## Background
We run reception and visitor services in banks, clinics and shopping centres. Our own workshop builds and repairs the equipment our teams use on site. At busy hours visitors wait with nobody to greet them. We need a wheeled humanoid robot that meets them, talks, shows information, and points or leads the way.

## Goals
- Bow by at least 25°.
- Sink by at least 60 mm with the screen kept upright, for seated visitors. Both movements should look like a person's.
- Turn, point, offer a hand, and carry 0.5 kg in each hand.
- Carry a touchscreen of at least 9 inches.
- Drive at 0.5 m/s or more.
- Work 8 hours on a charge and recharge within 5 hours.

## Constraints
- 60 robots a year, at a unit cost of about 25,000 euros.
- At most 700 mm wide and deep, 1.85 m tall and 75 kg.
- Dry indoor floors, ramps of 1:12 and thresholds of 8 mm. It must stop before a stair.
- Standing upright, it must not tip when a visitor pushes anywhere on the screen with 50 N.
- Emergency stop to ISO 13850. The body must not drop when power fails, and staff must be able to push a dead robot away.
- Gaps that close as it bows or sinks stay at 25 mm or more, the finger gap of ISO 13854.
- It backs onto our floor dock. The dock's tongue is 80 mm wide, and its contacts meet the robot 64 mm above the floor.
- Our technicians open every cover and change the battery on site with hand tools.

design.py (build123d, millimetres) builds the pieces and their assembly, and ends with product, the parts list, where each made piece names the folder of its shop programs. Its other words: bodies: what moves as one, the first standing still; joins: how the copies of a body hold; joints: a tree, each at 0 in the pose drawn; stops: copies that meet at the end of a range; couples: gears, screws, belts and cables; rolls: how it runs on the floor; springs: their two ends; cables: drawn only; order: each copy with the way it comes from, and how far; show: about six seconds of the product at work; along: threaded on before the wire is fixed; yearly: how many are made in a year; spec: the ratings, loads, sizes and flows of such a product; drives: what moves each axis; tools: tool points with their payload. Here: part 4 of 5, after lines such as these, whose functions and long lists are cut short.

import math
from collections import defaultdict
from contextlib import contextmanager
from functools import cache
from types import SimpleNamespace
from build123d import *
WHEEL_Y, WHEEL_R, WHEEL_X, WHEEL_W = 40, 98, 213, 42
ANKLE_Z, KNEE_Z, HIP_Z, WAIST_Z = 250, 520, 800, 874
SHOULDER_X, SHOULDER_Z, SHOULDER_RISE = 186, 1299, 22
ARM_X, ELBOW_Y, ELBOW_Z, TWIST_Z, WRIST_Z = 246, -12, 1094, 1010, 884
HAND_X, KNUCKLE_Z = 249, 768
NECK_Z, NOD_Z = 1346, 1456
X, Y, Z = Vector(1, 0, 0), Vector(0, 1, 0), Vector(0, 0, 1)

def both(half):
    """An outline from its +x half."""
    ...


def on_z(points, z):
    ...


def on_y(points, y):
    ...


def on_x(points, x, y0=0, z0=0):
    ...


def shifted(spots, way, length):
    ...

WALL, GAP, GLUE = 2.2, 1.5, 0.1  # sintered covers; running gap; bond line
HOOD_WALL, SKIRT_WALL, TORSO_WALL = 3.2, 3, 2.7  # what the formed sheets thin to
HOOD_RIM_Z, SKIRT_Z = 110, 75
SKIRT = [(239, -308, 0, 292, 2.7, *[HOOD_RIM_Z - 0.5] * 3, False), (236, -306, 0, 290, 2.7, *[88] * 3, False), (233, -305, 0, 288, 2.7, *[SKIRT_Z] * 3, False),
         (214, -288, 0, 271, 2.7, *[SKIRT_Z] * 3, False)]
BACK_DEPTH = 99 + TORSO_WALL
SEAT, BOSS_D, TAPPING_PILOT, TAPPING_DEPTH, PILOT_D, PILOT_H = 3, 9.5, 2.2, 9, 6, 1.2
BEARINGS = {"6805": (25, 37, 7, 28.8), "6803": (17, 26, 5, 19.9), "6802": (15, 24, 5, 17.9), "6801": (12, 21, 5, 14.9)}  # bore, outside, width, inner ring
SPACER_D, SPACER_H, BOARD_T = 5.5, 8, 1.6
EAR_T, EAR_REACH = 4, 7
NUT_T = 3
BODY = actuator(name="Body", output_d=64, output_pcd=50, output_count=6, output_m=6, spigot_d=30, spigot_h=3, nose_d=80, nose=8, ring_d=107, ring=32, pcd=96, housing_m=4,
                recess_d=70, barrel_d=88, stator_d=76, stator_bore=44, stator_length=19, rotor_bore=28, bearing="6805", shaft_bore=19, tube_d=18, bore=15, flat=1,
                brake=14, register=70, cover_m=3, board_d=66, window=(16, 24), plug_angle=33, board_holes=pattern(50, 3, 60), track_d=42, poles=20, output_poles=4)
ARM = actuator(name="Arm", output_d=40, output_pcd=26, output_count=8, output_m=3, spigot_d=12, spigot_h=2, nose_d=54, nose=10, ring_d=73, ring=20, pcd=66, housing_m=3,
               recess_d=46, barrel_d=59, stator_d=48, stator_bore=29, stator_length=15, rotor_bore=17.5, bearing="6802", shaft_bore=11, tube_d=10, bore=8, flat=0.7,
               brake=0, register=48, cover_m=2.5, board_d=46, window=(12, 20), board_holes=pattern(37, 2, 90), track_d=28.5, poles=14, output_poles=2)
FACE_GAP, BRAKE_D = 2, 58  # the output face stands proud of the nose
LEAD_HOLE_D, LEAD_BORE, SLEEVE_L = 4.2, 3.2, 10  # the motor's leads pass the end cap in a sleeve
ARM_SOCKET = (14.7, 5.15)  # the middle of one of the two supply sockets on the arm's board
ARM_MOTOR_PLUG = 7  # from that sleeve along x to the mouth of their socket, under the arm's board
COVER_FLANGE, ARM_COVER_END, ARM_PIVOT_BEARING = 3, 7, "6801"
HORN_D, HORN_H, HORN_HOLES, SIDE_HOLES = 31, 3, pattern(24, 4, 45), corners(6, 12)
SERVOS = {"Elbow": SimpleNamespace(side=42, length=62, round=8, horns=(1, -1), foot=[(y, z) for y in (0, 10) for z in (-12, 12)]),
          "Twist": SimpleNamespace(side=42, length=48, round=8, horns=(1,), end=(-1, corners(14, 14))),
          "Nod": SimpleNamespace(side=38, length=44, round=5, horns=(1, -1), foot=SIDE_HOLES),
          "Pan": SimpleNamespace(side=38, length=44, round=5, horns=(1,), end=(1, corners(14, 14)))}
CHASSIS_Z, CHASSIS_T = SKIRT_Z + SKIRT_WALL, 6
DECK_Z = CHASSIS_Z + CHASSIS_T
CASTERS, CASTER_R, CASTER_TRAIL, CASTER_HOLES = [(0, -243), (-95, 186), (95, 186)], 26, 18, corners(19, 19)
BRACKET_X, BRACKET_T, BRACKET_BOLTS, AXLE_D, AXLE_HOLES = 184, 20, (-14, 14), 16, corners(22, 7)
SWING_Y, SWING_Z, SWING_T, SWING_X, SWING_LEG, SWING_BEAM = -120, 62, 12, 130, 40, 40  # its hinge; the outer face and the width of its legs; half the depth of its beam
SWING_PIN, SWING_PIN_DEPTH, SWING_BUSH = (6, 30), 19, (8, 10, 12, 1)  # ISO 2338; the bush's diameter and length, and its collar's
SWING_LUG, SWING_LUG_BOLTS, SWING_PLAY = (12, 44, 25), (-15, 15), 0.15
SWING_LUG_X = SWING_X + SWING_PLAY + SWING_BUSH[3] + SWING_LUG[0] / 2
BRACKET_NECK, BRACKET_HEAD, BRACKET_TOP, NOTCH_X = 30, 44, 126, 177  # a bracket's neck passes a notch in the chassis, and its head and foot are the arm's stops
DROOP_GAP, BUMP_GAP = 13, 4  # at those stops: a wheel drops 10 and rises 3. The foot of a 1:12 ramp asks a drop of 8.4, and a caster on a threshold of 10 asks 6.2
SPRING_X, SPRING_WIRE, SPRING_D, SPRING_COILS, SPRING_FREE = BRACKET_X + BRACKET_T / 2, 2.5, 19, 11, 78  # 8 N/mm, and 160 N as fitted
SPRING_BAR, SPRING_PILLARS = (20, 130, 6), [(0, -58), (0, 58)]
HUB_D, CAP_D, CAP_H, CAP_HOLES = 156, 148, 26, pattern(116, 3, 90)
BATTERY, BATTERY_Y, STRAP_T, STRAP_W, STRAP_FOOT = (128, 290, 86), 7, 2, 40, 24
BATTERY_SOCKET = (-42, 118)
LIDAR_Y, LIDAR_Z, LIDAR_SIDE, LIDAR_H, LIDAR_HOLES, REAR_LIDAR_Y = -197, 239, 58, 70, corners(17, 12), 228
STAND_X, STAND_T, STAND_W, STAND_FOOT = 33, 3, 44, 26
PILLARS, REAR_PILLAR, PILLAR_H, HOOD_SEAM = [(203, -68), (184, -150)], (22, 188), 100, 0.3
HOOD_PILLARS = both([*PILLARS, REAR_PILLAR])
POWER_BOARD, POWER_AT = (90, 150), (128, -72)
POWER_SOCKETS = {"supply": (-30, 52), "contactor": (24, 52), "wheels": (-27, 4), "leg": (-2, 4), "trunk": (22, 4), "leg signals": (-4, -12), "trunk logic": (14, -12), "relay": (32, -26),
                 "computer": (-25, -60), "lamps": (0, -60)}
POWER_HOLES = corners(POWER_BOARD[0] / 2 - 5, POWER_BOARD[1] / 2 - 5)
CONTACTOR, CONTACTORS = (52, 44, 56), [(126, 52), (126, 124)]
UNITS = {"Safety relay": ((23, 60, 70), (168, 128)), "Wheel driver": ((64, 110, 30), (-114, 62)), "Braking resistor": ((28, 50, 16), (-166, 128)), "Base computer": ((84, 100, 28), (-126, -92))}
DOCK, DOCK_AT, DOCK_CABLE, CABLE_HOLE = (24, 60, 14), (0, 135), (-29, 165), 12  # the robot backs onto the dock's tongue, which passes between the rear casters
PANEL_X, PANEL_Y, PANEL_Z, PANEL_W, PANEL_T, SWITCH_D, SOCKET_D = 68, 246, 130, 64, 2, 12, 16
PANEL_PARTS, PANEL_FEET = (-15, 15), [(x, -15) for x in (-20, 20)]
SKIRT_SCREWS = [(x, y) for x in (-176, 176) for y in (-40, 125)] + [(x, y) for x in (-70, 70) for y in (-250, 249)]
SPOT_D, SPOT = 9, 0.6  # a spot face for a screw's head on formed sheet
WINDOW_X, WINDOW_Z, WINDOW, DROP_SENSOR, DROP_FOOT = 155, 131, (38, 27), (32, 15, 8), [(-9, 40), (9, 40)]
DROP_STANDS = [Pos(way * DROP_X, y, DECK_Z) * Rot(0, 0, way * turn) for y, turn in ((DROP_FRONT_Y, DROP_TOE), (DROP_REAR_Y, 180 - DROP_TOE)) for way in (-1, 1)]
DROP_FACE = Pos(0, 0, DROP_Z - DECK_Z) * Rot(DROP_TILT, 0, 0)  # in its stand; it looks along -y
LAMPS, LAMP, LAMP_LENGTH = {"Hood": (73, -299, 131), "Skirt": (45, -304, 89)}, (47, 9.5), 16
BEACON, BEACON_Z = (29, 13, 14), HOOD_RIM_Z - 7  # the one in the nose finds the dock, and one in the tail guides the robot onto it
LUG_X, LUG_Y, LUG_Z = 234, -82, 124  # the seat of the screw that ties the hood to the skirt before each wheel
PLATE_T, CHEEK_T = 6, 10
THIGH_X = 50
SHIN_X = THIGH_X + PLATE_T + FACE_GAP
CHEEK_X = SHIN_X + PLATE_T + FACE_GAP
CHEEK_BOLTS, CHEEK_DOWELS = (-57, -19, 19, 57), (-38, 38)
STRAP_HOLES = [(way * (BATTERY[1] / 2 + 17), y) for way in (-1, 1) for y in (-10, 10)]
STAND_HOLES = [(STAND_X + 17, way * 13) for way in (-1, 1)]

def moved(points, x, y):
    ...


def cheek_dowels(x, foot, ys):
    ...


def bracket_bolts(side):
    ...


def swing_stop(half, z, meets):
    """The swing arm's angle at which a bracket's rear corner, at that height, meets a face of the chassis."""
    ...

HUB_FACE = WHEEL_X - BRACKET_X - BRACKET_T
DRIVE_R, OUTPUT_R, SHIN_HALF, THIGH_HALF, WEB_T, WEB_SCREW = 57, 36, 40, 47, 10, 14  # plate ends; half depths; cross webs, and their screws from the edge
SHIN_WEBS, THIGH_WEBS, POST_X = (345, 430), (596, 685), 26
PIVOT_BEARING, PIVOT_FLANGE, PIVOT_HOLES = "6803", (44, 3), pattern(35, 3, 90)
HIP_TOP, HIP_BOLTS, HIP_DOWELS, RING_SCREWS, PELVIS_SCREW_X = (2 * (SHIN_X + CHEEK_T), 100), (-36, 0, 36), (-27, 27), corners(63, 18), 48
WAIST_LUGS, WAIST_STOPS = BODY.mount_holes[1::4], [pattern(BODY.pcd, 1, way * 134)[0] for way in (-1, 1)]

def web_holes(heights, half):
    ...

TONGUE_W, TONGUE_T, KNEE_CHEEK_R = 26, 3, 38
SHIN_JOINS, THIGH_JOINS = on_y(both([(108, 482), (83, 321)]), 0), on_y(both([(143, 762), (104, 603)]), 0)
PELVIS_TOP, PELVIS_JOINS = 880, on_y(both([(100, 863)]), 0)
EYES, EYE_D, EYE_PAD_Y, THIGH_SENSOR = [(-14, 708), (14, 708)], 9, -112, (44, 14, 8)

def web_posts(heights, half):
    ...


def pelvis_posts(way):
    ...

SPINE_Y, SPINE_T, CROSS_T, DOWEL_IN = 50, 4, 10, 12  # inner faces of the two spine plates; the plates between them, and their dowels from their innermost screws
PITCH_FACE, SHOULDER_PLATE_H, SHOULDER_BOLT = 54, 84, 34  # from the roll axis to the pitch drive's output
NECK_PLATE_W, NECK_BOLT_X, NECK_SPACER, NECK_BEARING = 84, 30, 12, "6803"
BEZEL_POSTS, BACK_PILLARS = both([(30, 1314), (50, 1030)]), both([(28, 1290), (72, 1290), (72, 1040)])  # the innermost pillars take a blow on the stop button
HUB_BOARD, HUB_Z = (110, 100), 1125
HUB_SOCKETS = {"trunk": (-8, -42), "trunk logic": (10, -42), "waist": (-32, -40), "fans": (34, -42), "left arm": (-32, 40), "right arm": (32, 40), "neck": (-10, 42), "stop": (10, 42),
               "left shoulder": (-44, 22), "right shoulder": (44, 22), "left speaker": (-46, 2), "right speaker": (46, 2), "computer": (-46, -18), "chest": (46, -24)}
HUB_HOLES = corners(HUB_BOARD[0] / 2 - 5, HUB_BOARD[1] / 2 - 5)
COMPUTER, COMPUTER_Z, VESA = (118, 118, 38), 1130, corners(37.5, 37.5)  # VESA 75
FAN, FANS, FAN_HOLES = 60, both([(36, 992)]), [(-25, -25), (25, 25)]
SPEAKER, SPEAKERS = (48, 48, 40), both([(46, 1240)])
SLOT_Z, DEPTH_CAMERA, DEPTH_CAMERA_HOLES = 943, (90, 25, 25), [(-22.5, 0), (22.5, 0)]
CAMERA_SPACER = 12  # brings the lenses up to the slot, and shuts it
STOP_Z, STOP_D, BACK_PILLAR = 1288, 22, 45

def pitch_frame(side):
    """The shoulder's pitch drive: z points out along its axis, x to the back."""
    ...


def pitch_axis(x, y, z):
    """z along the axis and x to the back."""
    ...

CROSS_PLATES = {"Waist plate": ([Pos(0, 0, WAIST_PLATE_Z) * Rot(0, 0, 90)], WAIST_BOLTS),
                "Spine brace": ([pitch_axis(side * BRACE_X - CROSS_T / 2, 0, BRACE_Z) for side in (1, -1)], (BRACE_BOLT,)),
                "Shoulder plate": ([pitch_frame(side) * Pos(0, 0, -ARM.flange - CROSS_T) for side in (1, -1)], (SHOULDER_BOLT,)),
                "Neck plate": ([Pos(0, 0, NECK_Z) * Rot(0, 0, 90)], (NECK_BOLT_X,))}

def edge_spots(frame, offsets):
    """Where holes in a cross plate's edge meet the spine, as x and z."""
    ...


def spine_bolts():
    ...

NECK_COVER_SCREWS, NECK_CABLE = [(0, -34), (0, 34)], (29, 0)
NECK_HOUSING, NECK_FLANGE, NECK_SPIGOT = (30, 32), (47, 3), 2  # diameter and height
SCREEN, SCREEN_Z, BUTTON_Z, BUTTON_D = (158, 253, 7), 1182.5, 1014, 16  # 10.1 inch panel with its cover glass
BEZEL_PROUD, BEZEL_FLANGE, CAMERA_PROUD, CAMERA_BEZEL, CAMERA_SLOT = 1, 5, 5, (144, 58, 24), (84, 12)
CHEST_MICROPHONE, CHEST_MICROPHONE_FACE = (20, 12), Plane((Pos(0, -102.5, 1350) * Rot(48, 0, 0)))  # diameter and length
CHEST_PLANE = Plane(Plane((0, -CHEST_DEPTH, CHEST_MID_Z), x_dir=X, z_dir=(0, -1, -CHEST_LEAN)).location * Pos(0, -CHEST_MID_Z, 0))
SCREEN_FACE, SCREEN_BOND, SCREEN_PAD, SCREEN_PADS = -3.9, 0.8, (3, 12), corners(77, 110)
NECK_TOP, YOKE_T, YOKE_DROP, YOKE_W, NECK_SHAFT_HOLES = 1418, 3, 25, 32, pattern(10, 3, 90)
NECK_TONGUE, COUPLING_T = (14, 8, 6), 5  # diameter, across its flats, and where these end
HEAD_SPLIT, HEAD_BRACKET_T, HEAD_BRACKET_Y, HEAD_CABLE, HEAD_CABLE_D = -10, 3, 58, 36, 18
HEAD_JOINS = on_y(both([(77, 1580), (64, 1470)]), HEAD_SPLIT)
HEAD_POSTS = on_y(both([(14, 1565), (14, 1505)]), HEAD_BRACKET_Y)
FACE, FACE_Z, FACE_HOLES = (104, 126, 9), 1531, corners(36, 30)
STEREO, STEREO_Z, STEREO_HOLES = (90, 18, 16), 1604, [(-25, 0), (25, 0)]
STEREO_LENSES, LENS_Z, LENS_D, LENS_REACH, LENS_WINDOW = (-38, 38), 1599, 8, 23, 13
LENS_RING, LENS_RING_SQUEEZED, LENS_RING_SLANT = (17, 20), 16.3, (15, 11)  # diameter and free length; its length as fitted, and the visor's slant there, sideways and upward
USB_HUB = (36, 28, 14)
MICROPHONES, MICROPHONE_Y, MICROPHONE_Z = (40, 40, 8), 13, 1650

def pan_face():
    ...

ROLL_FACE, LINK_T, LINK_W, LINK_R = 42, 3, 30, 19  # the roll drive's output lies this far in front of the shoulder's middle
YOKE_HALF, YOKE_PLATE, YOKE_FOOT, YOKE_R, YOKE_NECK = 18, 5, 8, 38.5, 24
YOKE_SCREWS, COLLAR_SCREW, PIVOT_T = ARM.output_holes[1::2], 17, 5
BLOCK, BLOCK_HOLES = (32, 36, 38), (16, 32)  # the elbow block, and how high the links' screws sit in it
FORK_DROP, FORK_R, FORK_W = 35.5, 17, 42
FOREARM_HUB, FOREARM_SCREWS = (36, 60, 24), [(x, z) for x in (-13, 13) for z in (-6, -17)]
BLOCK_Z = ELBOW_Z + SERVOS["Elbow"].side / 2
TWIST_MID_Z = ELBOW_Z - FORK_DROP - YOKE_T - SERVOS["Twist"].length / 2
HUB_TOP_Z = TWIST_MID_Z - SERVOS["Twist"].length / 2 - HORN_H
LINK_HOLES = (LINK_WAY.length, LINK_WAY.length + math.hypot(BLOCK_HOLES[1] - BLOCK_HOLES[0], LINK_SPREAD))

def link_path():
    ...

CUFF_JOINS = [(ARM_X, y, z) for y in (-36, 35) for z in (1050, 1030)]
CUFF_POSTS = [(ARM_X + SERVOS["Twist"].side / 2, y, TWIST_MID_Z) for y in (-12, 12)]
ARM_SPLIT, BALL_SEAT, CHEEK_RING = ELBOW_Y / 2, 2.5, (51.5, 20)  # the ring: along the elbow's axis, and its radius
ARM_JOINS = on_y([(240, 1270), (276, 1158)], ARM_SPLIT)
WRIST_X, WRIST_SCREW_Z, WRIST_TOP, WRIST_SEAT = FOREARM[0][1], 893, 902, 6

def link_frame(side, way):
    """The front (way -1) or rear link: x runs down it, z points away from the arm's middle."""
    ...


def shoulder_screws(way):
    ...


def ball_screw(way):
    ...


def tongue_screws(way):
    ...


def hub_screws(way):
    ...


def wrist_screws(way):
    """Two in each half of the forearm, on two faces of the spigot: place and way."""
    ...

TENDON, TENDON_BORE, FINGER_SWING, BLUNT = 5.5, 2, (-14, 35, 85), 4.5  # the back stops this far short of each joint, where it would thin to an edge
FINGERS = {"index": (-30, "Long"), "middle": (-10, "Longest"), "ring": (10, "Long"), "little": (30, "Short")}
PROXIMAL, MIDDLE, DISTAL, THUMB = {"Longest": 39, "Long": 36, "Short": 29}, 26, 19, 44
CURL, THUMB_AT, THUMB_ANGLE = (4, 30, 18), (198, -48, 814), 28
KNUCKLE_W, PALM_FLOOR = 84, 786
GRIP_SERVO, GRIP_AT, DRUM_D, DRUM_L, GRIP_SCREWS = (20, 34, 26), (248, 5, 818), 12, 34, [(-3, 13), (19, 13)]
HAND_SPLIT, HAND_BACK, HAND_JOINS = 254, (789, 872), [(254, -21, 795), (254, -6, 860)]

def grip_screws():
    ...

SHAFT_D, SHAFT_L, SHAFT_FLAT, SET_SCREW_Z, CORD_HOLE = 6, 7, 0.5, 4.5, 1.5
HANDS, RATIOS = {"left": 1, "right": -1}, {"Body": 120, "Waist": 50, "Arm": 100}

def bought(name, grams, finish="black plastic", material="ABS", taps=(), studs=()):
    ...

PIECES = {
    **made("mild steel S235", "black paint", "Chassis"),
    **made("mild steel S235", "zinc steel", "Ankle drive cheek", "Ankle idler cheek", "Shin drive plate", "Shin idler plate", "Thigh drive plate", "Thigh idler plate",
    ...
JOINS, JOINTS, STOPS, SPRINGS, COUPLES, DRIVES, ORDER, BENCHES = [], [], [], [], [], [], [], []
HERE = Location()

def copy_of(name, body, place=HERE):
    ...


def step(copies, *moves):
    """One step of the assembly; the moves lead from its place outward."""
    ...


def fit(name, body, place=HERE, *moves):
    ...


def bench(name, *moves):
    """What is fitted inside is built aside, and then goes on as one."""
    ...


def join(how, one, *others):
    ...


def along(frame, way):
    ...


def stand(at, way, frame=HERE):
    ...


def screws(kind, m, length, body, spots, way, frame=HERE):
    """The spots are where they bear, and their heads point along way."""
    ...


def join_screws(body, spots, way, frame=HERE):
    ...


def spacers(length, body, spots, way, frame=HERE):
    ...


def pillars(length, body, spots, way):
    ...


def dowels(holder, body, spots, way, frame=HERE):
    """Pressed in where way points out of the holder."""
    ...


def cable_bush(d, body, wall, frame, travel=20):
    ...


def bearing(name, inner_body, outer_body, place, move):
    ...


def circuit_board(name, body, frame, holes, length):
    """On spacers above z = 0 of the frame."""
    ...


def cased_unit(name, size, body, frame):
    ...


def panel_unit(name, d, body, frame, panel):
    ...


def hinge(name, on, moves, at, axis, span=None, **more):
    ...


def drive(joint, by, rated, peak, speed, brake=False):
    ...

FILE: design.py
# Torque at a joint: the motor's constant x its rated or its peak current x ratio x the reducer's efficiency.
#   leg       0.3 N m/A x 3.3 or 8 A x 120 x 0.73; the brake holds 3 N m x 120
#   waist     0.3 N m/A x 2.5 or 3 A x 50 x 0.73; its driver is set to 3 A
#   shoulder  0.13 N m/A x 1.75 or 2.5 A x 100 x 0.65; unpowered, a relay shorts the motor, and the loaded arm sinks at under 10 degrees a second
# Upright, the front caster bears 150 N and the rear ones 110 N; a threshold of 10 asks 195 N of the motors' peak of 245 N and the tyres' grip of 240 N.
# The grip's 0.8 N m on the drum's radius of 5 gives 160 N, and each finger's tendon 32 N at least; less the return cords and friction (the liners take 4 to 14%), four fingers press with 12 N, and hold 7 N.
# The axes: the body that carries it, the body that it moves, a point on it, its direction, range, and rated and peak torque and speed.
AXES = {"ankle": ("base", "shin", (0, 0, ANKLE_Z), X, (0, 30), 87, 210, 20),
        "knee": ("shin", "thigh", (0, 0, KNEE_Z), -X, (0, 60), 87, 210, 30),
        "hip": ("thigh", "pelvis", (0, 0, HIP_Z), X, (-10, 40), 87, 210, 30),
        "waist": ("pelvis", "torso", (0, 0, WAIST_Z), Z, (-60, 60), 27, 33, 45),
        "neck yaw": ("torso", "neck", (0, 0, NECK_Z), Z, (-70, 70), 2.4, 4, 90),
        "neck pitch": ("neck", "head", (0, 0, NOD_Z), X, (-15, 15), 3, 5, 60)}
for hand, side in HANDS.items():
    shoulder = (side * SHOULDER_X, 0, SHOULDER_Z)
    AXES |= {f"{hand} wheel": ("swing arm", f"{hand} wheel", (side * WHEEL_X, WHEEL_Y, WHEEL_R), X, None, 5, 12, 360),
             f"{hand} shoulder pitch": ("torso", f"{hand} shoulder", shoulder, along(pitch_frame(side), Z) * -side, (-45, 150), 15, 21, 90),
             f"{hand} shoulder roll": (f"{hand} shoulder", f"{hand} upper arm", shoulder, Y * -side, (0, 90), 15, 21, 90),
             f"{hand} elbow": (f"{hand} upper arm", f"{hand} cuff", (side * ARM_X, ELBOW_Y, ELBOW_Z), -X, (0, 110), 6, 10, 90),
             f"{hand} twist": (f"{hand} cuff", f"{hand} forearm", (side * ARM_X, 0, TWIST_Z), Z * side, (-80, 80), 5, 8, 90),
             f"{hand} grip": (f"{hand} forearm", f"{hand} drum", (side * GRIP_AT[0], *GRIP_AT[1:]), Y * side, (-65, 260), 0.8, 1.6, 330)}


def driven(joint, by, brake=False):
    on, moves, at, axis, span, *rating = AXES[joint]
    hinge(joint, on, moves, at, axis, span)
    drive(joint, by, *rating, brake)


def fit_actuator(joint, a, case, frame, *moves, reducer=None, clock=0):
    """Builds one actuator whose case is on the body named; clock turns its output. Returns its cover."""
    on, far, at, axis, *_ = AXES[joint]
    output, rotor, size, out = far if case == on else on, f"{joint} rotor", reducer or a.name, along(frame, Z)
    with bench(f"{joint} drive", *moves):
        case_copy = fit(f"{a.name} housing", case, frame)
        stator = fit(f"{a.name} stator", case, frame, out * -40)
        with bench(f"{joint} rotor shaft", out * -80):
            shaft = fit(f"{a.name} rotor shaft", rotor, frame)
            magnets = fit(f"{a.name} rotor", rotor, frame, out * 60)
            races = [bearing(a.bearing, rotor, case, frame * Pos(0, 0, z), out * way * 40) for z, way in ((-a.wall, 1), (2 - a.end - a.width, -1))]
        cap = fit(f"{a.name} end cap", case, frame, out * -40)
        join("glue", cap, fit("Lead sleeve", case, frame * Pos(*a.lead_hole[0], 2 - a.end - SLEEVE_L), out * -15))
        if a.brake:
            step([copy_of("Brake magnet", case, frame), copy_of("Brake disc", rotor, frame)], out * -30)
        join("glue", shaft, magnets, fit(f"{a.name} rotor encoder", rotor, frame, out * -20))
        join("glue", case_copy, stator, races[0][1])
        join("glue", cap, races[1][1])
        join("press", shaft, races[0][0], races[1][0])
        unit = [copy_of(f"{size} reducer ring", case, frame), copy_of(f"{size} reducer output", output, frame * Rot(0, 0, clock)), copy_of(f"{size} wave generator", rotor, frame)]
        step(unit, out * 40)
        join("glue", shaft, unit[2])
        tube = fit(f"{a.name} output tube", output, frame, out * -110)
        join("glue", tube, unit[1], fit(f"{a.name} output encoder", output, frame, out * -20))
        circuit_board(f"{a.name} driver board", case, frame * Pos(0, 0, -a.encoder) * Rot(180, 0, 0), [(x, -y) for x, y in a.board_holes], a.brake + 16)
        cover = fit(f"{a.name} cover", case, frame, out * -50)
        screws("Cap", a.cover_m, *((16, case, on_z(a.cover_holes, 2 - a.cap - COVER_FLANGE)) if a is BODY else (40, case, on_z(a.cover_holes, -a.room - ARM_COVER_END))), -Z, frame)
        if joint in ("ankle", "knee", "hip"):
            screws("Cap", a.housing_m, 12, case, on_z(a.housing_holes, -a.flange), -Z, frame)
        if joint == "waist":
            screws("Cap", 5, 10, case, on_z(WAIST_LUGS, -a.nose), Z, frame)
    driven(joint, [stator, magnets], bool(a.brake))
    hinge(rotor, case, rotor, at, axis)
    COUPLES.append({"follows": rotor, "drive": joint, "ratio": RATIOS[size] * (-1 if case == on else 1), "between": [unit[2], unit[1]], "unit": True})
    return cover


def fit_servo(joint, name, case, frame, *moves):
    on, far, *_ = AXES[joint]
    unit = [copy_of(f"{name} servo case", case, frame), copy_of(f"{name} servo horn", far if case == on else on, frame)]
    step(unit, *moves)
    driven(joint, unit)


# ---------------------------------------------------------------- base
def deck(x, y, turn=0):
    return Pos(x, y, DECK_Z) * Rot(0, 0, turn)


def wheel_frame(side):
    return Location(Plane((side * BRACKET_X, WHEEL_Y, WHEEL_R), x_dir=Y * side, z_dir=X * side))


def facing(x, y, z, way=-1):
    """For what looks to the front (way -1) or the back, with its y up."""
    return Location(Plane((x, y, z), x_dir=X * -way, z_dir=Y * way))


def build_chassis():
    chassis = fit("Chassis", "base")
    cable_bush(CABLE_HOLE, "base", chassis, deck(*DOCK_CABLE))
    for k, (x, y) in enumerate(CASTERS, 1):
        kind, fork, wheels, axle = "Caster" if y < 0 else "Rear caster", f"caster {k}", f"caster wheels {k}", (x, y + CASTER_TRAIL, CASTER_R)
        step([copy_of(f"{kind} flange", "base", Pos(x, y)), copy_of(f"{kind} fork", fork, Pos(x, y)), copy_of(f"{kind} wheels", wheels, Pos(axle))], Z * -30)
        screws("Cap", 5, 12, "base", on_z(CASTER_HOLES, 0), Z, deck(x, y))
        hinge(fork, "base", fork, (x, y, CHASSIS_Z), Z)
        hinge(wheels, fork, wheels, axle, X)
    cased_unit("Dock contacts", DOCK, "base", Pos(*DOCK_AT, CHASSIS_Z) * Rot(180, 0, 90))

def build_wheels():
    arm = "swing arm"
    with bench(arm, Z * -50):
        plate = fit("Swing arm", arm)
        for hand, side in HANDS.items():
            join("press", plate, fit("Swing pin", arm, stand((side * (SWING_X - SWING_PIN_DEPTH + 1), SWING_Y, SWING_Z), X * side), X * side * 25))
            with bench(f"{hand} swing lug", X * side * 16):
                lug = fit("Swing lug", "base", Pos(side * SWING_LUG_X, SWING_Y, SWING_Z))
                join("press", lug, fit("Swing bush", "base", stand((side * (SWING_LUG_X - SWING_LUG[0] / 2), SWING_Y, SWING_Z), X * -side), X * side * -15))
    screws("Cap", 5, 30, "base", on_z(both(moved([(0, y) for y in SWING_LUG_BOLTS], SWING_LUG_X, SWING_Y)), CHASSIS_Z - SWING_LUG[2]), -Z)
    droop, bump = swing_stop(BRACKET_HEAD, DECK_Z + DROOP_GAP, DECK_Z), swing_stop(SWING_BEAM, CHASSIS_Z - BUMP_GAP, CHASSIS_Z)
    hinge(arm, "base", arm, (0, SWING_Y, SWING_Z), X, (droop, bump), holds_by="load")
    STOPS.extend({"joint": arm, "at": angle, "between": ["Wheel bracket-1", "Chassis-1"]} for angle in (droop, bump))
    for hand, side in HANDS.items():
        wheel, hub = f"{hand} wheel", wheel_frame(side) * Pos(0, 0, BRACKET_T)
        seat, bar = Vector(side * SPRING_X, WHEEL_Y, BRACKET_TOP), Pos(side * SPRING_X, WHEEL_Y, DECK_Z + PILLAR_H)
        with bench(wheel, X * side * 80):
            motor = [copy_of("Hub stator", arm, hub), copy_of("Hub rotor", wheel, hub)]
            step(motor)
            join("glue", motor[1], fit("Tyre", wheel, hub, X * side * 60))
            fit("Wheel bracket", arm, wheel_frame(side), X * side * -40)
            screws("Cap", 5, 25, arm, on_z(AXLE_HOLES, 0), -Z, wheel_frame(side))
            screws("Cap", 8, 10, arm, [seat], Z)
            fit("Wheel cap", wheel, hub * Pos(0, 0, HUB_FACE + WHEEL_W), X * side * 30)
            screws("Cap", 3, 8, wheel, on_z(CAP_HOLES, HUB_FACE + WHEEL_W + SEAT), Z, hub)
        screws("Countersunk", 6, 25, arm, bracket_bolts(side), -Z)
        driven(wheel, motor, brake=True)
        pillars(PILLAR_H, "base", on_z(moved(SPRING_PILLARS, seat.X, seat.Y), DECK_Z), Z)
        SPRINGS.append({"copy": fit("Wheel spring", arm, Pos(seat), Z * 70), "from": [arm, list(seat)], "to": ["base", list(bar.position)]})
        with bench(f"{hand} spring bar", Z * 40):
            fit("Spring bar", "base", bar)
            screws("Cap", 8, 10, "base", [(0, 0, 0)], -Z, bar)
        screws("Cap", 4, 16, "base", on_z(SPRING_PILLARS, SPRING_BAR[2]), Z, bar)


def build_base_electrics():
    strap = deck(0, BATTERY_Y, 90)
    with bench("battery", Z * 8, Y * -460):
        join("glue", fit("Battery strap", "base", strap), fit("Battery pad", "base", strap, Z * -100))
        fit("Battery", "base", deck(0, BATTERY_Y), Z * -100)
    screws("Cap", 4, 8, "base", on_z(STRAP_HOLES, STRAP_T), Z, strap)
    for name, (size, at) in UNITS.items():
        cased_unit(name, size, "base", deck(*at))
    for at in CONTACTORS:
        cased_unit("Contactor", CONTACTOR, "base", deck(*at))
    circuit_board("Power board", "base", deck(*POWER_AT), POWER_HOLES, 14)
    with bench("front lidar", Y * -120):
        fit("Lidar stand", "base", deck(0, LIDAR_Y))
        fit("Lidar", "base", Pos(0, LIDAR_Y, LIDAR_Z), Z * 30)
        screws("Cap", 3, 8, "base", on_z(moved(LIDAR_HOLES, 0, LIDAR_Y), LIDAR_Z - STAND_T), -Z)
    screws("Cap", 4, 8, "base", on_z(STAND_HOLES, STAND_T), Z, deck(0, LIDAR_Y))
    fit("Lidar", "base", deck(0, REAR_LIDAR_Y), Z * 80)
    screws("Cap", 3, 12, "base", on_z(moved(LIDAR_HOLES, 0, REAR_LIDAR_Y), CHASSIS_Z), -Z)
    for side in HANDS.values():
        fit("Rear panel", "base", deck(side * PANEL_X, PANEL_Y, 90), Z * 80)
        screws("Cap", 4, 8, "base", on_z(PANEL_FEET, PANEL_T), Z, deck(side * PANEL_X, PANEL_Y))
    switch, socket, release, reset = (facing(side * PANEL_X + x, PANEL_Y, PANEL_Z, 1) for side in (-1, 1) for x in PANEL_PARTS)
    fit("Main switch", "base", switch, Y * -30)
    fit(f"Panel nut M{SWITCH_D}", "base", switch * Pos(0, 0, NUT_T), Y * 30)
    for name, d, frame in (("Charge socket", SOCKET_D, socket), ("Release button", SWITCH_D, release), ("Button", BUTTON_D, reset)):
        panel_unit(name, d, "base", frame, PANEL_T)
    for frame in DROP_STANDS:
        post, eye = fit("Sensor stand", "base", frame, Z * 80), frame * DROP_FACE * facing(0, DROP_SENSOR[2], 0)
        screws("Cap", 4, 8, "base", on_z(DROP_FOOT, EAR_T), Z, frame)
        join("glue", post, fit("Drop sensor", "base", eye, along(eye, Z) * 30))
    pillars(PILLAR_H, "base", on_z(HOOD_PILLARS, DECK_Z), Z)


def fit_lamp(shell, name, side):
    x, y, z = LAMPS[name]
    join("glue", shell, fit("Lamp", "base", facing(side * x, y, z), Y * -30))


def build_skirt():
    with bench("front skirt", Z * -3, Y * -330):
        skirt = fit("Front skirt", "base")
        for hand, side in HANDS.items():
            fit_lamp(skirt, "Skirt", side)
            join("glue", skirt, fit(f"{hand.title()} skirt lug", "base", HERE, X * side * -30))
        join("glue", skirt, fit("Beacon", "base", facing(0, SKIRT[0][1] + BEACON[2], BEACON_Z), Z * 30), fit("Nose lug", "base", HERE, Y * 30))
    with bench("rear skirt", Z * -3, Y * 330):
        join("glue", fit("Rear skirt", "base"), fit("Beacon", "base", facing(0, SKIRT[0][3] - BEACON[2], BEACON_Z, 1), Z * 30))
    screws("Button", 4, 8, "base", on_z(SKIRT_SCREWS, SKIRT_Z + SPOT), -Z)


def build_hood():
    for hand, side in HANDS.items():
        with bench(f"{hand} hood", X * side * 280):
            hood = fit(f"{hand.title()} hood", "base")
            join("glue", hood, *(fit(f"{hand.title()} hood {name}", "base", HERE, Z * -150) for name in ("rib", "boss")), fit(f"{hand.title()} apron", "base", HERE, Z * -200))
            fit_lamp(hood, "Hood", side)
        screws("Cap", 4, 10, "base", on_z([(x, y) for x, y in HOOD_PILLARS if x * side > 0], DECK_Z + PILLAR_H + SEAT), Z)
        screws("Tapping", 2.9, 13, "base", [(side * LUG_X, LUG_Y, LUG_Z)], X * side)


# ---------------------------------------------------------------- leg
def mount_leg_drive(joint, body, x):
    """x: the inner face of the plate that carries it."""
    fit_actuator(joint, BODY, body, pitch_axis(x + PLATE_T + FACE_GAP, 0, AXES[joint][2][2]), X * -60)
    screws("Countersunk", 5, 16, body, on_x(BODY.mount_holes, x + PLATE_T, 0, AXES[joint][2][2]), X)


def output_screws(body, x, z, t):
    screws("Countersunk", BODY.output_m, t + 10, body, on_x(BODY.output_holes, x + t, 0, z), X)


def web_screws(body, x, heights, half, way):
    screws("Countersunk", 5, 16, body, on_x(web_holes(heights, half), way * (x + PLATE_T)), X * way)


def drive_side(link, x, heights, half, joints):
    body = link.lower()
    fit(f"{link} drive plate", body)
    for joint in joints:
        mount_leg_drive(joint, body, x)
    for z in heights:
        fit(f"{link} web", body, Pos(0, 0, z), X * -60)
    web_screws(body, x, heights, half, 1)


def idler_side(link, x, heights, half):
    body = link.lower()
    plate = fit(f"{link} idler plate", body, HERE, X * -60)
    web_screws(body, x, heights, half, -1)
    return plate


def fit_pivot(name, joint, body, link, plate, x, t, length):
    """The bearing is pressed on by its inner ring on the bench, and slides into its seat in the link's plate. x, t: inner face and thickness of the fork's side."""
    z = AXES[joint][2][2]
    frame = Location(Plane((-x - t, 0, z), x_dir=-Y, z_dir=-X))
    with bench(f"{joint} pivot", X * -40):
        journal = fit(name, body, frame)
        inner, outer = bearing(PIVOT_BEARING, body, link, stand((FACE_GAP - x, 0, z), X), X * 30)
    join("press", journal, inner)
    join("glue", plate, outer)
    screws("Countersunk", 3, length, body, on_z(PIVOT_HOLES, PIVOT_FLANGE[1]), Z, frame)


def cheek_bolts(way):
    screws("Cap", 5, 16, "base", [(way * (CHEEK_X + CHEEK_T / 2), y, CHASSIS_Z) for y in CHEEK_BOLTS], -Z)


def waist_frame():
    return Location(Plane((0, 0, WAIST_Z), x_dir=X, z_dir=-Z))


def build_leg():
    with bench("ankle cheek", Z * 30):
        dowels(fit("Ankle drive cheek", "base"), "base", cheek_dowels(CHEEK_X, DECK_Z, CHEEK_DOWELS), -Z)
    cheek_bolts(1)
    with bench("shin", X * -150):
        drive_side("Shin", SHIN_X, SHIN_WEBS, SHIN_HALF, ["ankle"])
    output_screws("base", CHEEK_X, ANKLE_Z, CHEEK_T)
    with bench("thigh", X * -150):
        drive_side("Thigh", THIGH_X, THIGH_WEBS, THIGH_HALF, ["knee", "hip"])
        thigh = idler_side("Thigh", THIGH_X, THIGH_WEBS, THIGH_HALF)
    output_screws("shin", SHIN_X, KNEE_Z, PLATE_T)
    shin = idler_side("Shin", SHIN_X, SHIN_WEBS, SHIN_HALF)
    fit_pivot("Knee pivot", "knee", "shin", "thigh", thigh, SHIN_X, PLATE_T, 8)
    fit("Ankle idler cheek", "base", HERE, X * -100)
    fit_pivot("Cheek pivot", "ankle", "base", "shin", shin, CHEEK_X, CHEEK_T, 10)
    cheek_bolts(-1)
    with bench("hip cheek", X * 60):
        dowels(fit("Hip drive cheek", "pelvis"), "pelvis", cheek_dowels(SHIN_X, WAIST_Z - CHEEK_T, HIP_DOWELS), Z)
    output_screws("pelvis", SHIN_X, HIP_Z, CHEEK_T)
    fit("Hip idler cheek", "pelvis", HERE, X * -60)
    fit_pivot("Cheek pivot", "hip", "pelvis", "thigh", thigh, SHIN_X, CHEEK_T, 10)
    with bench("hip top", Z * 60):
        fit("Hip top", "pelvis")
        screws("Cap", 6, 10, "pelvis", on_z(WAIST_STOPS, WAIST_Z), Z)
        cover = fit_actuator("waist", BODY, "torso", waist_frame(), Z * 40, reducer="Waist")
        cable_bush(BODY.bore, "torso", cover, Pos(0, 0, WAIST_Z + BODY.room + 2))
        screws("Countersunk", BODY.output_m, 20, "pelvis", on_z(BODY.output_holes, WAIST_Z - CHEEK_T), -Z)
    screws("Cap", 5, 20, "pelvis", [(way * (SHIN_X + CHEEK_T / 2), y, WAIST_Z) for way in (-1, 1) for y in HIP_BOLTS], Z)
    fit_joint_covers("ankle", "shin", SHIN_HALF, SHIN_WEBS[0])


def fit_joint_covers(joint, body, half, z):
    for name, way in (("Front", -1), ("Rear", 1)):
        fit(f"{name} {joint} cover", body, HERE, Y * way * 120)
        screws("Button", 4, 10, body, [(0, way * (half + TONGUE_T), z)], Y * way)


def build_leg_covers():
    fit_joint_covers("knee", "thigh", THIGH_HALF, THIGH_WEBS[0])
    for name, way in (("Rear", 1), ("Front", -1)):
        fit(f"{name} pelvis", "pelvis", HERE, Y * way * 130)
        screws("Cap", 3, 10, "pelvis", shifted(pelvis_posts(way), Y * way, SEAT), Y * way)
    join_screws("pelvis", PELVIS_JOINS, -Y)
    for side in HANDS.values():
        fit("Waist ring", "pelvis", Rot(0, 0, 90 - 90 * side), Z * 8, X * side * 120)
    screws("Cap", 3, 10, "pelvis", on_z(RING_SCREWS, WAIST_Z + SEAT), Z)
    for link, heights, half, joins, way, moves in (("shin", SHIN_WEBS, SHIN_HALF, SHIN_JOINS, -Y, [Y * -30, Z * 16, Y * -120]), ("thigh", THIGH_WEBS, THIGH_HALF, THIGH_JOINS, Y, [Y * -150])):
        fit(f"Rear {link}", link, HERE, Y * 150)
        screws("Cap", 4, 10, link, shifted(web_posts(heights, half), Y, SEAT), Y)
        with bench(f"front {link}", *moves):
            front = fit(f"Front {link}", link)
            join("glue", front, fit(f"{link.title()} trim", link, HERE, Y * -30))
            if link == "thigh":
                join("glue", front, fit("Thigh sensor", link, facing(0, EYE_PAD_Y + THIGH_SENSOR[2] + GLUE, EYES[0][1]), Y * 120))
        join_screws(link, joins, way)


# ---------------------------------------------------------------- torso, neck and head
def cross_plate_with_dowels(name, k=0):
    frames, bolts = CROSS_PLATES[name]
    plate = fit(name, "torso", frames[k])
    dowels(plate, "torso", [(-SPINE_Y, way * (bolts[0] - DOWEL_IN), CROSS_T / 2) for way in (-1, 1)], -X, frames[k])
    return plate, frames[k]


def spine_screws(spots, way):
    screws("Cap", 4, 12, "torso", on_y(spots, way * (SPINE_Y + SPINE_T)), Y * way)


def front_screws(name, k=0):
    frames, bolts = CROSS_PLATES[name]
    spine_screws(edge_spots(frames[k], bolts), -1)


def build_torso():
    """Each cross plate is pushed onto the front spine, where its dowels hold it, and is screwed at once."""
    with bench("waist plate", Z * 90):
        _, plate = cross_plate_with_dowels("Waist plate")
    screws("Cap", BODY.housing_m, 20, "torso", on_z(BODY.housing_holes, CROSS_T), Z, plate)
    with bench("front spine", Y * -60):
        fit("Front spine", "torso")
        circuit_board("Hub board", "torso", facing(0, -SPINE_Y, HUB_Z, 1), HUB_HOLES, 14)
        spacers(CAMERA_SPACER, "torso", on_y(moved(DEPTH_CAMERA_HOLES, 0, SLOT_Z), -SPINE_Y - SPINE_T), -Y)
        fit("Depth camera", "torso", facing(0, -SPINE_Y - SPINE_T - CAMERA_SPACER, SLOT_Z), Y * -30)
        screws("Cap", 3, 20, "torso", on_y(moved(DEPTH_CAMERA_HOLES, 0, SLOT_Z), -SPINE_Y), Y)
    front_screws("Waist plate")
    for k, (hand, side) in enumerate(HANDS.items()):
        with bench(f"{hand} brace", Y * 120):
            cross_plate_with_dowels("Spine brace", k)
        front_screws("Spine brace", k)
        with bench(f"{hand} shoulder plate", Y * 120):
            _, plate = cross_plate_with_dowels("Shoulder plate", k)
            cover = fit_actuator(f"{hand} shoulder pitch", ARM, "torso", pitch_frame(side), along(pitch_frame(side), Z) * 70)
            cable_bush(BEARINGS[ARM_PIVOT_BEARING][1], "torso", cover, pitch_frame(side) * stand((0, 0, -ARM.room - ARM_COVER_END), -Z))
            screws("Cap", ARM.housing_m, 20, "torso", on_z(ARM.housing_holes, 0), -Z, plate)
        front_screws("Shoulder plate", k)
    build_neck()
    front_screws("Neck plate")
    rear = SPINE_Y + SPINE_T
    with bench("rear spine", Y * 60):
        fit("Rear spine", "torso")
        fit("Computer", "torso", facing(0, rear, COMPUTER_Z, 1), Y * 50)
        screws("Cap", 4, 10, "torso", on_y(moved(VESA, 0, COMPUTER_Z), SPINE_Y), -Y)
        for (x, z), (u, w) in zip(FANS, SPEAKERS):
            fit("Fan", "torso", facing(x, rear, z, 1), Y * 50)
            screws("Cap", 4, 20, "torso", on_y(moved(FAN_HOLES, x, z), rear + 15), Y)
            cased_unit("Speaker", SPEAKER, "torso", facing(u, rear, w, 1))
    spine_screws(spine_bolts(), 1)
    pillars(BACK_PILLAR, "torso", on_y(BACK_PILLARS, rear), Y)


def build_neck():
    """Both bearings are pressed on while the shaft's own end stands on the press; the servo follows from below."""
    pan, top, horn, width = SERVOS["Pan"], NECK_Z + CROSS_T, Pos(0, 0, pan_face()), BEARINGS[NECK_BEARING][2]
    with bench("neck", Y * 120):
        seat, plate = cross_plate_with_dowels("Neck plate")
        cable_bush(CABLE_HOLE, "torso", seat, plate * Pos(*NECK_CABLE) * Rot(180, 0, 0))
        with bench("neck shaft", Z * 30):
            shaft = fit("Neck shaft", "neck", horn)
            lower = bearing(NECK_BEARING, "neck", "torso", Pos(0, 0, top - NECK_SPIGOT - width), Z * -30)
        housing_copy = fit("Neck housing", "torso", Pos(0, 0, top), Z * 90)
        upper = bearing(NECK_BEARING, "neck", "torso", Pos(0, 0, top + NECK_HOUSING[1] - width), Z * 60)
        with bench("pan servo", Z * -30):
            fit_servo("neck yaw", "Pan", "torso", Pos(0, 0, NECK_Z - NECK_SPACER - pan.length / 2))
            fit("Neck coupling", "neck", horn, Z * 20)
            screws("Cap", 3, 10, "neck", on_z(HORN_HOLES, COUPLING_T), Z, horn)
            spacers(NECK_SPACER, "torso", on_z(pan.end[1], NECK_Z - NECK_SPACER), Z)
        screws("Cap", 3, 30, "torso", on_z(pan.end[1], top + NECK_FLANGE[1]), Z)
        for holder, (inner, outer) in ((seat, lower), (housing_copy, upper)):
            join("press", shaft, inner)
            join("glue", holder, outer)
        fit("Neck cover", "torso", HERE, Z * 90)
        screws("Tapping", 2.9, 19, "torso", on_z(NECK_COVER_SCREWS, 0), -Z, plate)


def build_torso_covers():
    with bench("chest", Y * -130):
        chest = fit("Chest", "torso")
        bezel = fit("Screen bezel", "torso", HERE, CHEST_PLANE.z_dir * -120)
        join("glue", chest, bezel, fit("Camera bezel", "torso", HERE, Y * -40), fit("Chest microphone", "torso", Location(CHEST_MICROPHONE_FACE), CHEST_MICROPHONE_FACE.z_dir * 20))
        join("glue", bezel, fit("Touchscreen", "torso", Location(CHEST_PLANE) * Pos(0, SCREEN_Z, SCREEN_FACE), CHEST_PLANE.z_dir * -3.5, Y * 120))
        panel_unit("Button", BUTTON_D, "torso", Location(CHEST_PLANE) * Pos(0, BUTTON_Z, BEZEL_PROUD), BEZEL_PROUD + TORSO_WALL + GLUE + 3)
    screws("Tapping", 2.9, 13, "torso", on_y(BEZEL_POSTS, -SPINE_Y), Y)
    with bench("back", Y * 130):
        fit("Back", "torso")
        panel_unit("Stop button", STOP_D, "torso", facing(0, BACK_DEPTH - SPOT, STOP_Z, 1), TORSO_WALL - SPOT)
    screws("Button", 4, 10, "torso", on_y(BACK_PILLARS, BACK_DEPTH - SPOT), Y)


def horn_screws(name, body, frame):
    for way in (-1, 1):
        screws("Cap", 3, 8, body, on_z(HORN_HOLES, way * (SERVOS[name].length / 2 + HORN_H + YOKE_T)), Z * way, frame)


def build_head():
    nod, bracket = pitch_axis(0, 0, NOD_Z), Pos(0, 0, NOD_Z + SERVOS["Nod"].side / 2) * Rot(0, 0, 90)
    fit("Neck yoke", "neck", Pos(0, 0, NOD_Z), Z * 30)
    screws("Countersunk", 3, 10, "neck", on_z(NECK_SHAFT_HOLES, NOD_Z - YOKE_DROP), Z)
    fit_servo("neck pitch", "Nod", "head", nod, Z * 50)
    horn_screws("Nod", "neck", nod)
    cable_bush(HEAD_CABLE_D, "head", fit("Head bracket", "head", bracket, Z * 30), bracket * Pos(HEAD_CABLE, 0, HEAD_BRACKET_T))
    screws("Cap", 3, 8, "head", on_z(SIDE_HOLES, HEAD_BRACKET_T), Z, bracket)
    cased_unit("USB hub", USB_HUB, "head", facing(0, HEAD_BRACKET_Y - HEAD_BRACKET_T, FACE_Z))
    for name, holes, z in (("Face display", FACE_HOLES, FACE_Z), ("Stereo camera", STEREO_HOLES, STEREO_Z)):
        unit = fit(name, "head", facing(0, -HEAD_BRACKET_Y, z), Y * -30)
        screws("Cap", 3, 8, "head", on_y(moved(holes, 0, z), HEAD_BRACKET_T - HEAD_BRACKET_Y), Y)
    for x in STEREO_LENSES:
        turn = math.degrees(math.atan2(LENS_RING_SLANT[1], math.copysign(LENS_RING_SLANT[0], x)))
        join("glue", unit, fit("Lens ring", "head", facing(x, 5 - HEAD_BRACKET_Y - STEREO[2], LENS_Z) * Rot(0, 0, turn), Y * -20))
    with bench("rear head", Y * 130):
        join("glue", fit("Rear head", "head"), fit("Microphones", "head", Pos(0, MICROPHONE_Y, MICROPHONE_Z - MICROPHONES[2] - GLUE), Y * -60))
    screws("Cap", 3, 6, "head", shifted(HEAD_POSTS, Y, SEAT), Y)
    with bench("front head", Y * -110):
        join("glue", fit("Front head", "head"), fit("Visor", "head", HERE, Y * -60), fit("Brow", "head", HERE, Y * -90))
    join_screws("head", HEAD_JOINS, -Y)


# ---------------------------------------------------------------- arms and hands
def sided(spots, side):
    return [(side * x, y, z) for x, y, z in spots]


def yoke_frame(side):
    return Location(Plane((side * SHOULDER_X, 0, SHOULDER_Z), x_dir=along(pitch_frame(side), -Z), z_dir=Y))


def roll_frame(side):
    return yoke_frame(side) * Pos(0, 0, -ROLL_FACE) * Rot(180, 0, 0)


def build_shoulder(hand):
    side, shoulder, arm = HANDS[hand], f"{hand} shoulder", f"{hand} upper arm"
    yoke, roll, down = yoke_frame(side), roll_frame(side), along(link_frame(side, -1), X)
    carrier = fit("Shoulder yoke", shoulder, yoke, along(yoke, -X) * 40)
    screws("Cap", ARM.output_m, 14, shoulder, on_x(YOKE_SCREWS, PITCH_FACE - YOKE_FOOT), -X, yoke)
    cable_bush(ARM.spigot_d, shoulder, carrier, yoke * stand((PITCH_FACE - YOKE_FOOT, 0, 0), -X))
    cover = fit_actuator(f"{hand} shoulder roll", ARM, shoulder, roll, Y * -80, clock=along(roll, X).get_signed_angle(down, -Y))
    screws("Cap", ARM.housing_m, 16, shoulder, on_z(ARM.housing_holes, YOKE_PLATE - YOKE_HALF), Z, yoke)
    for turn in (0, 180):
        half = yoke * Rot(turn, 0, 0)
        fit("Shoulder collar", shoulder, half, along(half, Z) * 60)
        screws("Cap", 3, 10, shoulder, [(PITCH_FACE - YOKE_FOOT / 2, COLLAR_SCREW, YOKE_HALF + SEAT)], Z, half)
    with bench(f"{hand} shoulder pivot", Y * 30):
        journal = fit("Shoulder pivot", arm, link_frame(side, 1))
        inner, outer = bearing(ARM_PIVOT_BEARING, arm, shoulder, roll * Pos(0, 0, -ARM.room - ARM_COVER_END), Y * -20)
    join("press", journal, inner)
    join("glue", cover, outer)

def build_arm(hand):
    side, title, arm, cuff_body, fore = HANDS[hand], hand.title(), f"{hand} upper arm", f"{hand} cuff", f"{hand} forearm"
    x, out, halves = side * ARM_X, X * side, (("front", -1), ("rear", 1))
    elbow = pitch_axis(x, ELBOW_Y, ELBOW_Z)
    for _, way in halves:
        fit("Arm link", arm, link_frame(side, way), Y * way * 30)
        fit("Link washer", arm, link_frame(side, way) * Pos(0, 0, LINK_T), Y * way * 20)
        screws("Cap", ARM.output_m, 12 if way < 0 else 10, arm, sided(shoulder_screws(way), side), Y * way)
    with bench(f"{hand} elbow", out * 80):
        fit_servo(f"{hand} elbow", "Elbow", arm, elbow)
        fit("Elbow block", arm, Pos(x, 0, BLOCK_Z), Z * 30)
        screws("Cap", 3, 45, arm, [(x + z, ELBOW_Y + y, BLOCK_Z + BLOCK[2]) for y, z in SERVOS["Elbow"].foot], Z)
    for _, way in halves:
        screws("Countersunk", 3, 10, arm, [(u, 0, link_path()[-1][1] + LINK_T / 2) for u in LINK_HOLES], Z, link_frame(side, way))
    with bench(f"{hand} fork", Z * -70):
        fit("Elbow fork", cuff_body, Pos(x, 0, ELBOW_Z))
        fit_servo(f"{hand} twist", "Twist", cuff_body, Pos(x, 0, TWIST_MID_Z) * Rot(180, 0, 0), Z * -30)
        screws("Countersunk", 3, 10, cuff_body, on_z(moved(SERVOS["Twist"].end[1], x, 0), ELBOW_Z - FORK_DROP), Z)
        fit("Forearm hub", fore, Pos(x, 0, HUB_TOP_Z), Z * -30)
        screws("Cap", 3, 30, fore, on_z(moved(HORN_HOLES, x, 0), HUB_TOP_Z - FOREARM_HUB[2]), -Z)
    horn_screws("Elbow", cuff_body, elbow)
    for name, way in halves:
        fit(f"{title} {name} upper arm", arm, HERE, Y * way * 80)
        screws("Button", 3, 5, arm, sided(shifted(ball_screw(way), Y * way, BALL_SEAT), side), Y * way)
        screws("Cap", 3, 12, arm, sided(shifted(tongue_screws(way), Y * way, 6), side), Y * way)
    join_screws(arm, sided(ARM_JOINS, side), -Y)
    fit(f"{title} outer cuff", cuff_body, HERE, out * 70)
    screws("Cap", 3, 8, cuff_body, sided(shifted(CUFF_POSTS, X, SEAT), side), out)
    fit(f"{title} inner cuff", cuff_body, HERE, out * -45, Y * -150)
    join_screws(cuff_body, sided(CUFF_JOINS, side), out)
    build_hand(hand)
    for name, way in halves:
        fit(f"{title} {name} forearm", fore, HERE, Y * way * 70)
        screws("Cap", 3, 16, fore, sided(shifted(hub_screws(way), Y * way, 9), side), Y * way)
        for at, face in wrist_screws(way):
            screws("Tapping", 2.9, 16, fore, sided(shifted([at], face, WRIST_SEAT), side), Vector(*sided([face], side)))


# Degrees at each joint for a degree of the drum. One tendon pulls a finger's three joints, each of which is free from -14 to 85; they share its travel in fixed parts here
CURL_RATIOS, THUMB_RATIO, FINGER_PIN = (0.27, 0.18, 0.21), 0.11, 16


def hand_frame(side, x, y, z):
    return Pos(side * x, y, z) * Rot(0, 0, 90 - 90 * side)


def finger_links(hand, finger):
    """Piece, body and place of each segment."""
    y, size = FINGERS[finger]
    place, links = hand_frame(HANDS[hand], HAND_X, y, KNUCKLE_Z), []
    for k, (name, length) in enumerate(((f"{size} phalanx", PROXIMAL[size]), ("Middle phalanx", MIDDLE), ("Fingertip", DISTAL))):
        place *= Rot(0, CURL[k], 0)
        links.append((name, f"{hand} {finger} {k + 1}", place))
        place *= Pos(0, 0, -length)
    return links


def thumb_link(hand):
    return "Thumb", f"{hand} thumb", hand_frame(HANDS[hand], *THUMB_AT) * Rot(0, THUMB_ANGLE, 0)


def fit_pin(length, body, at, fork):
    PIECES[f"Pin {length}"] = bought(f"stainless pin 3 x {length}, knurled at one end", round(length * 0.055, 1), "blackened steel", "steel")
    join("press", fork, fit(f"Pin {length}", body, stand(at - Y * length / 2, Y), Y * -(length + 10)))


def build_hand(hand):
    side, fore, grip = HANDS[hand], f"{hand} forearm", f"{hand} grip"
    servo, out = Location(Plane((side * GRIP_AT[0], *GRIP_AT[1:]), x_dir=Z, z_dir=-Y)), X * side

    def curl(on, body, place, ratio):
        hinge(body, on, body, place.position, Y * side, sorted(ratio * end for end in AXES[grip][4]))
        COUPLES.append({"follows": body, "drive": grip, "ratio": ratio, "cable": True})

    with bench(f"{hand} hand", Z * -30):
        palm = fit(f"{hand.title()} palm", fore)
        liners = [copy_of(f"{finger.title()} liner", fore, Pos(side * (HAND_X - TENDON), 0, 0)) for finger in FINGERS]
        BENCHES[-1].append({"put": liners, "in_place": "threaded"})
        join("glue", palm, *liners)
        with bench(f"{hand} winch", out * 50):
            unit = [copy_of("Grip servo case", fore, servo), copy_of("Grip servo shaft", f"{hand} drum", servo)]
            step(unit)
            fit("Drum", f"{hand} drum", servo, Y * -20)
            screws("Set", 3, 4, f"{hand} drum", [(SHAFT_D / 2 - SHAFT_FLAT + 4, 0, SET_SCREW_Z)], X, servo)
        driven(grip, unit)
        screws("Cap", 2, 8, fore, sided(shifted(grip_screws(), -X, SEAT), side), -out)
        for finger in FINGERS:
            with bench(f"{hand} {finger}", Z * -30):
                on, fork = fore, None
                for (name, body, place), ratio in zip(finger_links(hand, finger), CURL_RATIOS):
                    copy = fit(name, body, place, along(place, -Z) * 30)
                    if fork:
                        fit_pin(FINGER_PIN, on, place.position, fork)
                    curl(on, body, place, ratio)
                    on, fork = body, copy
        fit_pin(KNUCKLE_W - 4, fore, Vector(side * HAND_X, 0, KNUCKLE_Z), palm)
        name, body, place = thumb_link(hand)
        fit(name, body, place, along(place, -Z) * 30)
        curl(fore, body, place, -THUMB_RATIO)
        fit_pin(FINGER_PIN, fore, place.position, palm)
        fit(f"{hand.title()} hand back", fore, HERE, out * 40)
        join_screws(fore, sided(HAND_JOINS, side), out)


build_chassis()
build_leg()
build_base_electrics()
build_wheels()
build_skirt()
build_leg_covers()
build_hood()
build_torso()
for hand in HANDS:
    build_shoulder(hand)
build_torso_covers()
build_head()
for hand in HANDS:
    build_arm(hand)

# ================================================================ cables and cords
# Diameters, and the cores in mm2 that they hold. The plugs take: XT60 4, XT30 1.5, Micro-Fit 0.05 to 0.82, Pico-Lock 2.0 0.33 to 0.5, Pico-Lock 1.5 0.2 at most, XH and PHD 0.08 to 0.33, GH 0.13 at most.
MAINS = 10  # 2 x 4, 30 A, on XT60
WHEEL = 8  # 2 x 2.5, 20 A, on XT60; to a hub motor 3 x 1.5, with 2 x 0.25 for its brake and 8 x 0.12 for its sensors
POWER = 6  # 2 x 1.5, 15 A, on XT30 or terminals
HOST = 7  # 8 x 0.5, on Micro-Fit, from the hub board to the computer: 24 V, 12 V, two grounds, RX, TX and the two sound lines
LOGIC = 5  # 8 x 0.25, 3 A, on XH or PHD: the trunk's logic (8 cores in use), the safety relay (7) and the base computer (7)
LEAD = 4  # 2 x 0.5, 5 A, and a pair of 0.12, from Micro-Fit to Pico-Lock 2.0 or XT30, and GH
LOOPS = 4  # 4 x 0.25, on XH: the stop button's two loops
USB = 4  # ready made, with its plugs
WIRE = 3  # 2 x 0.33, and a pair of 0.12: 3 A on XH, 5 A on Pico-Lock 2.0, the pair on XH or GH; a body motor's 3 x 0.5, soldered
SIGNAL = 3  # 4 x 0.12, 1 A, on XH or GH
STRANDS = 2  # an arm motor's 3 x 0.2, 3 A, on Pico-Lock 1.5
BOWDEN = 4  # a wheel brake's release: steel wire of 1.2 in its lined sheath
CABLES = []


def cable(d, *route, finish="black rubber"):
    """The route names a body, then the points that are tied to it; a pair is a point and the way that the cable runs there."""
    stops = []
    for item in route:
        if isinstance(item, str):
            body = item
        else:
            stops.append((body, *map(Vector, item)) if len(tuple(item)) == 2 else (body, Vector(item), None))
    chords = [(b[1] - a[1]).normalized() for a, b in zip(stops, stops[1:])]
    ways = [way or a + b for (_, _, way), a, b in zip(stops, chords[:1] + chords, chords + chords[-1:])]
    CABLES.append({"d": d, "finish": finish, "through": [[body, list(at), list(way.normalized())] for (body, at, _), way in zip(stops, ways)]})


def within(frame, *points):
    """Points, or pairs of point and way, given in a frame."""
    return [((frame * Pos(p[0])).position, along(frame, Vector(p[1]))) if len(tuple(p)) == 2 else (frame * Pos(p)).position for p in points]


def backward(route):
    return [(p[0], -Vector(p[1])) if len(tuple(p)) == 2 else p for p in route[::-1]]


def mirrored(side, *points):
    return [tuple(sided(p, side)) if len(tuple(p)) == 2 else sided([p], side)[0] for p in points]


def power_socket(name, way=1):
    return Vector(*POWER_AT, DECK_Z + SPACER_H + BOARD_T) + Vector(POWER_SOCKETS[name]), Z * way


def unit_socket(name, slot=0, way=1):
    (_, _, h), (x, y) = UNITS[name]
    return Vector(x + slot, y, DECK_Z + h - 5), Z * way


def contactor_socket(k, slot=0, way=1):
    return Vector(*CONTACTORS[k], DECK_Z + CONTACTOR[2] - 5) + X * slot, Z * way


def hub_socket(name, way=1):
    x, z = HUB_SOCKETS[name]
    return Vector(-x, SPACER_H + BOARD_T - SPINE_Y, HUB_Z + z), Y * way


def port(frame, side, lift):
    """From a bus socket of a body drive's board out through the cover's window; side: which of a pair; lift: from the board's middle toward the cover."""
    out = X.rotate(Axis.Z, side * BODY.plug_angle)
    return within(frame, (out * BODY.board_d / 2 + Z * (BODY.port - lift), out))


def power_port(frame, side):
    return port(frame, side, BOARD_T / 2 + POWER / 2)


def arm_port(frame, side):
    return within(frame, *(((x, side * ARM_SOCKET[1], ARM.port - BOARD_T / 2 - LEAD / 2), X) for x in (ARM_SOCKET[0], ARM.window[1] + 1)))


def signal_port(frame, face):
    return port(frame, 0, face * (BOARD_T / 2 + 2))


def wire_actuator(a, body, frame):
    (x, y), = a.lead_hole
    stator = ((x, y, -a.stator - a.stator_length), -Z)
    if a.brake:
        cable(WIRE, body, *within(frame, stator, ((x, y, -a.board), -Z)), finish="red rubber")
        cable(WIRE, body, *within(frame, ((0, -24, -a.encoder), -Z), ((0, -24, -a.board), -Z)), finish="red rubber")
    else:
        cable(STRANDS, body, *within(frame, stator, ((x, y, 0.2 - a.cap), -Z), ((x + ARM_MOTOR_PLUG, y, 1.1 - a.board), X)), finish="red rubber")


def wire_base_power():
    top, (u, v) = DECK_Z + BATTERY[2], BATTERY_SOCKET
    battery, (switch, socket) = lambda slot, way=1: ((u + slot, BATTERY_Y + v, top - 5), Z * way), (x - PANEL_X for x in PANEL_PARTS)
    cable(MAINS, "base", battery(-9), ((-62, 155, 196), (-0.4, 1, 0)), ((-76, 185, 166), -Z), ((switch, PANEL_Y - 30, PANEL_Z + 6), Y), finish="red rubber")
    cable(MAINS, "base", ((switch, PANEL_Y - 30, PANEL_Z - 8), -Y), ((-44, 176, 112), X), ((54, 176, 108), X), ((88, 142, 108), -Y), ((88, 70, 114), (0, -1, 0.2)), ((92, 14, 127), (0.15, -1, 0)),
          power_socket("supply", -1), finish="red rubber")
    cable(MAINS, "base", power_socket("contactor"), ((152, -20, 138), Z), ((142, 15, 172), (-0.3, 1, 0)), contactor_socket(0, 7, -1), finish="red rubber")
    cable(MAINS, "base", contactor_socket(0, -7), ((119, 88, 171), Y), contactor_socket(1, -7, -1), finish="red rubber")
    cable(POWER, "base", ((socket, PANEL_Y - 22, PANEL_Z), -Y), ((-50, 190, 156), (0.1, -0.5, 1)), ((-45, 150, 189), -Y), battery(1, -1))
    cable(POWER, "base", ((DOCK_CABLE[0], DOCK_AT[1] + DOCK[0] / 2, CHASSIS_Z - 10), Y), ((*DOCK_CABLE, DECK_Z + 2), Z), ((-30, 165, 166), Z), ((-31, 145, 186), -Y), battery(10, -1))
    cable(WHEEL, "base", power_socket("wheels"), ((101, -74, 140), (0, -0.3, 1)), ((62, -100, 181), -X), ((-62, -100, 181), -X), ((-100, -60, 176), Y), ((-102, 26, 152), (0, 1, -0.4)),
          unit_socket("Wheel driver", 12, -1), finish="red rubber")
    cable(WHEEL, "base", unit_socket("Wheel driver", -12), ((-143, 26, 156), (-0.5, -1, 0)), ((-159, -10, 123), -Z), ((-159, 15, WHEEL_R), Y), "swing arm", ((-BRACKET_X, WHEEL_Y, WHEEL_R), -X))
    cable(WHEEL, "base", unit_socket("Wheel driver", 3), ((-108, 72, 152), (0.2, 0.5, 1)), ((-66, 104, 181), X), ((70, 104, 186), X), ((130, 70, 192), (1, -1, 0)), ((159, WHEEL_Y, 150), -Z),
          "swing arm", ((159, WHEEL_Y, 123), -Z), ((BRACKET_X, WHEEL_Y, WHEEL_R), X))
    cable(POWER, "base", unit_socket("Wheel driver", -5), ((-140, 96, 142), (-0.7, 1, 0)), unit_socket("Braking resistor", 0, -1))
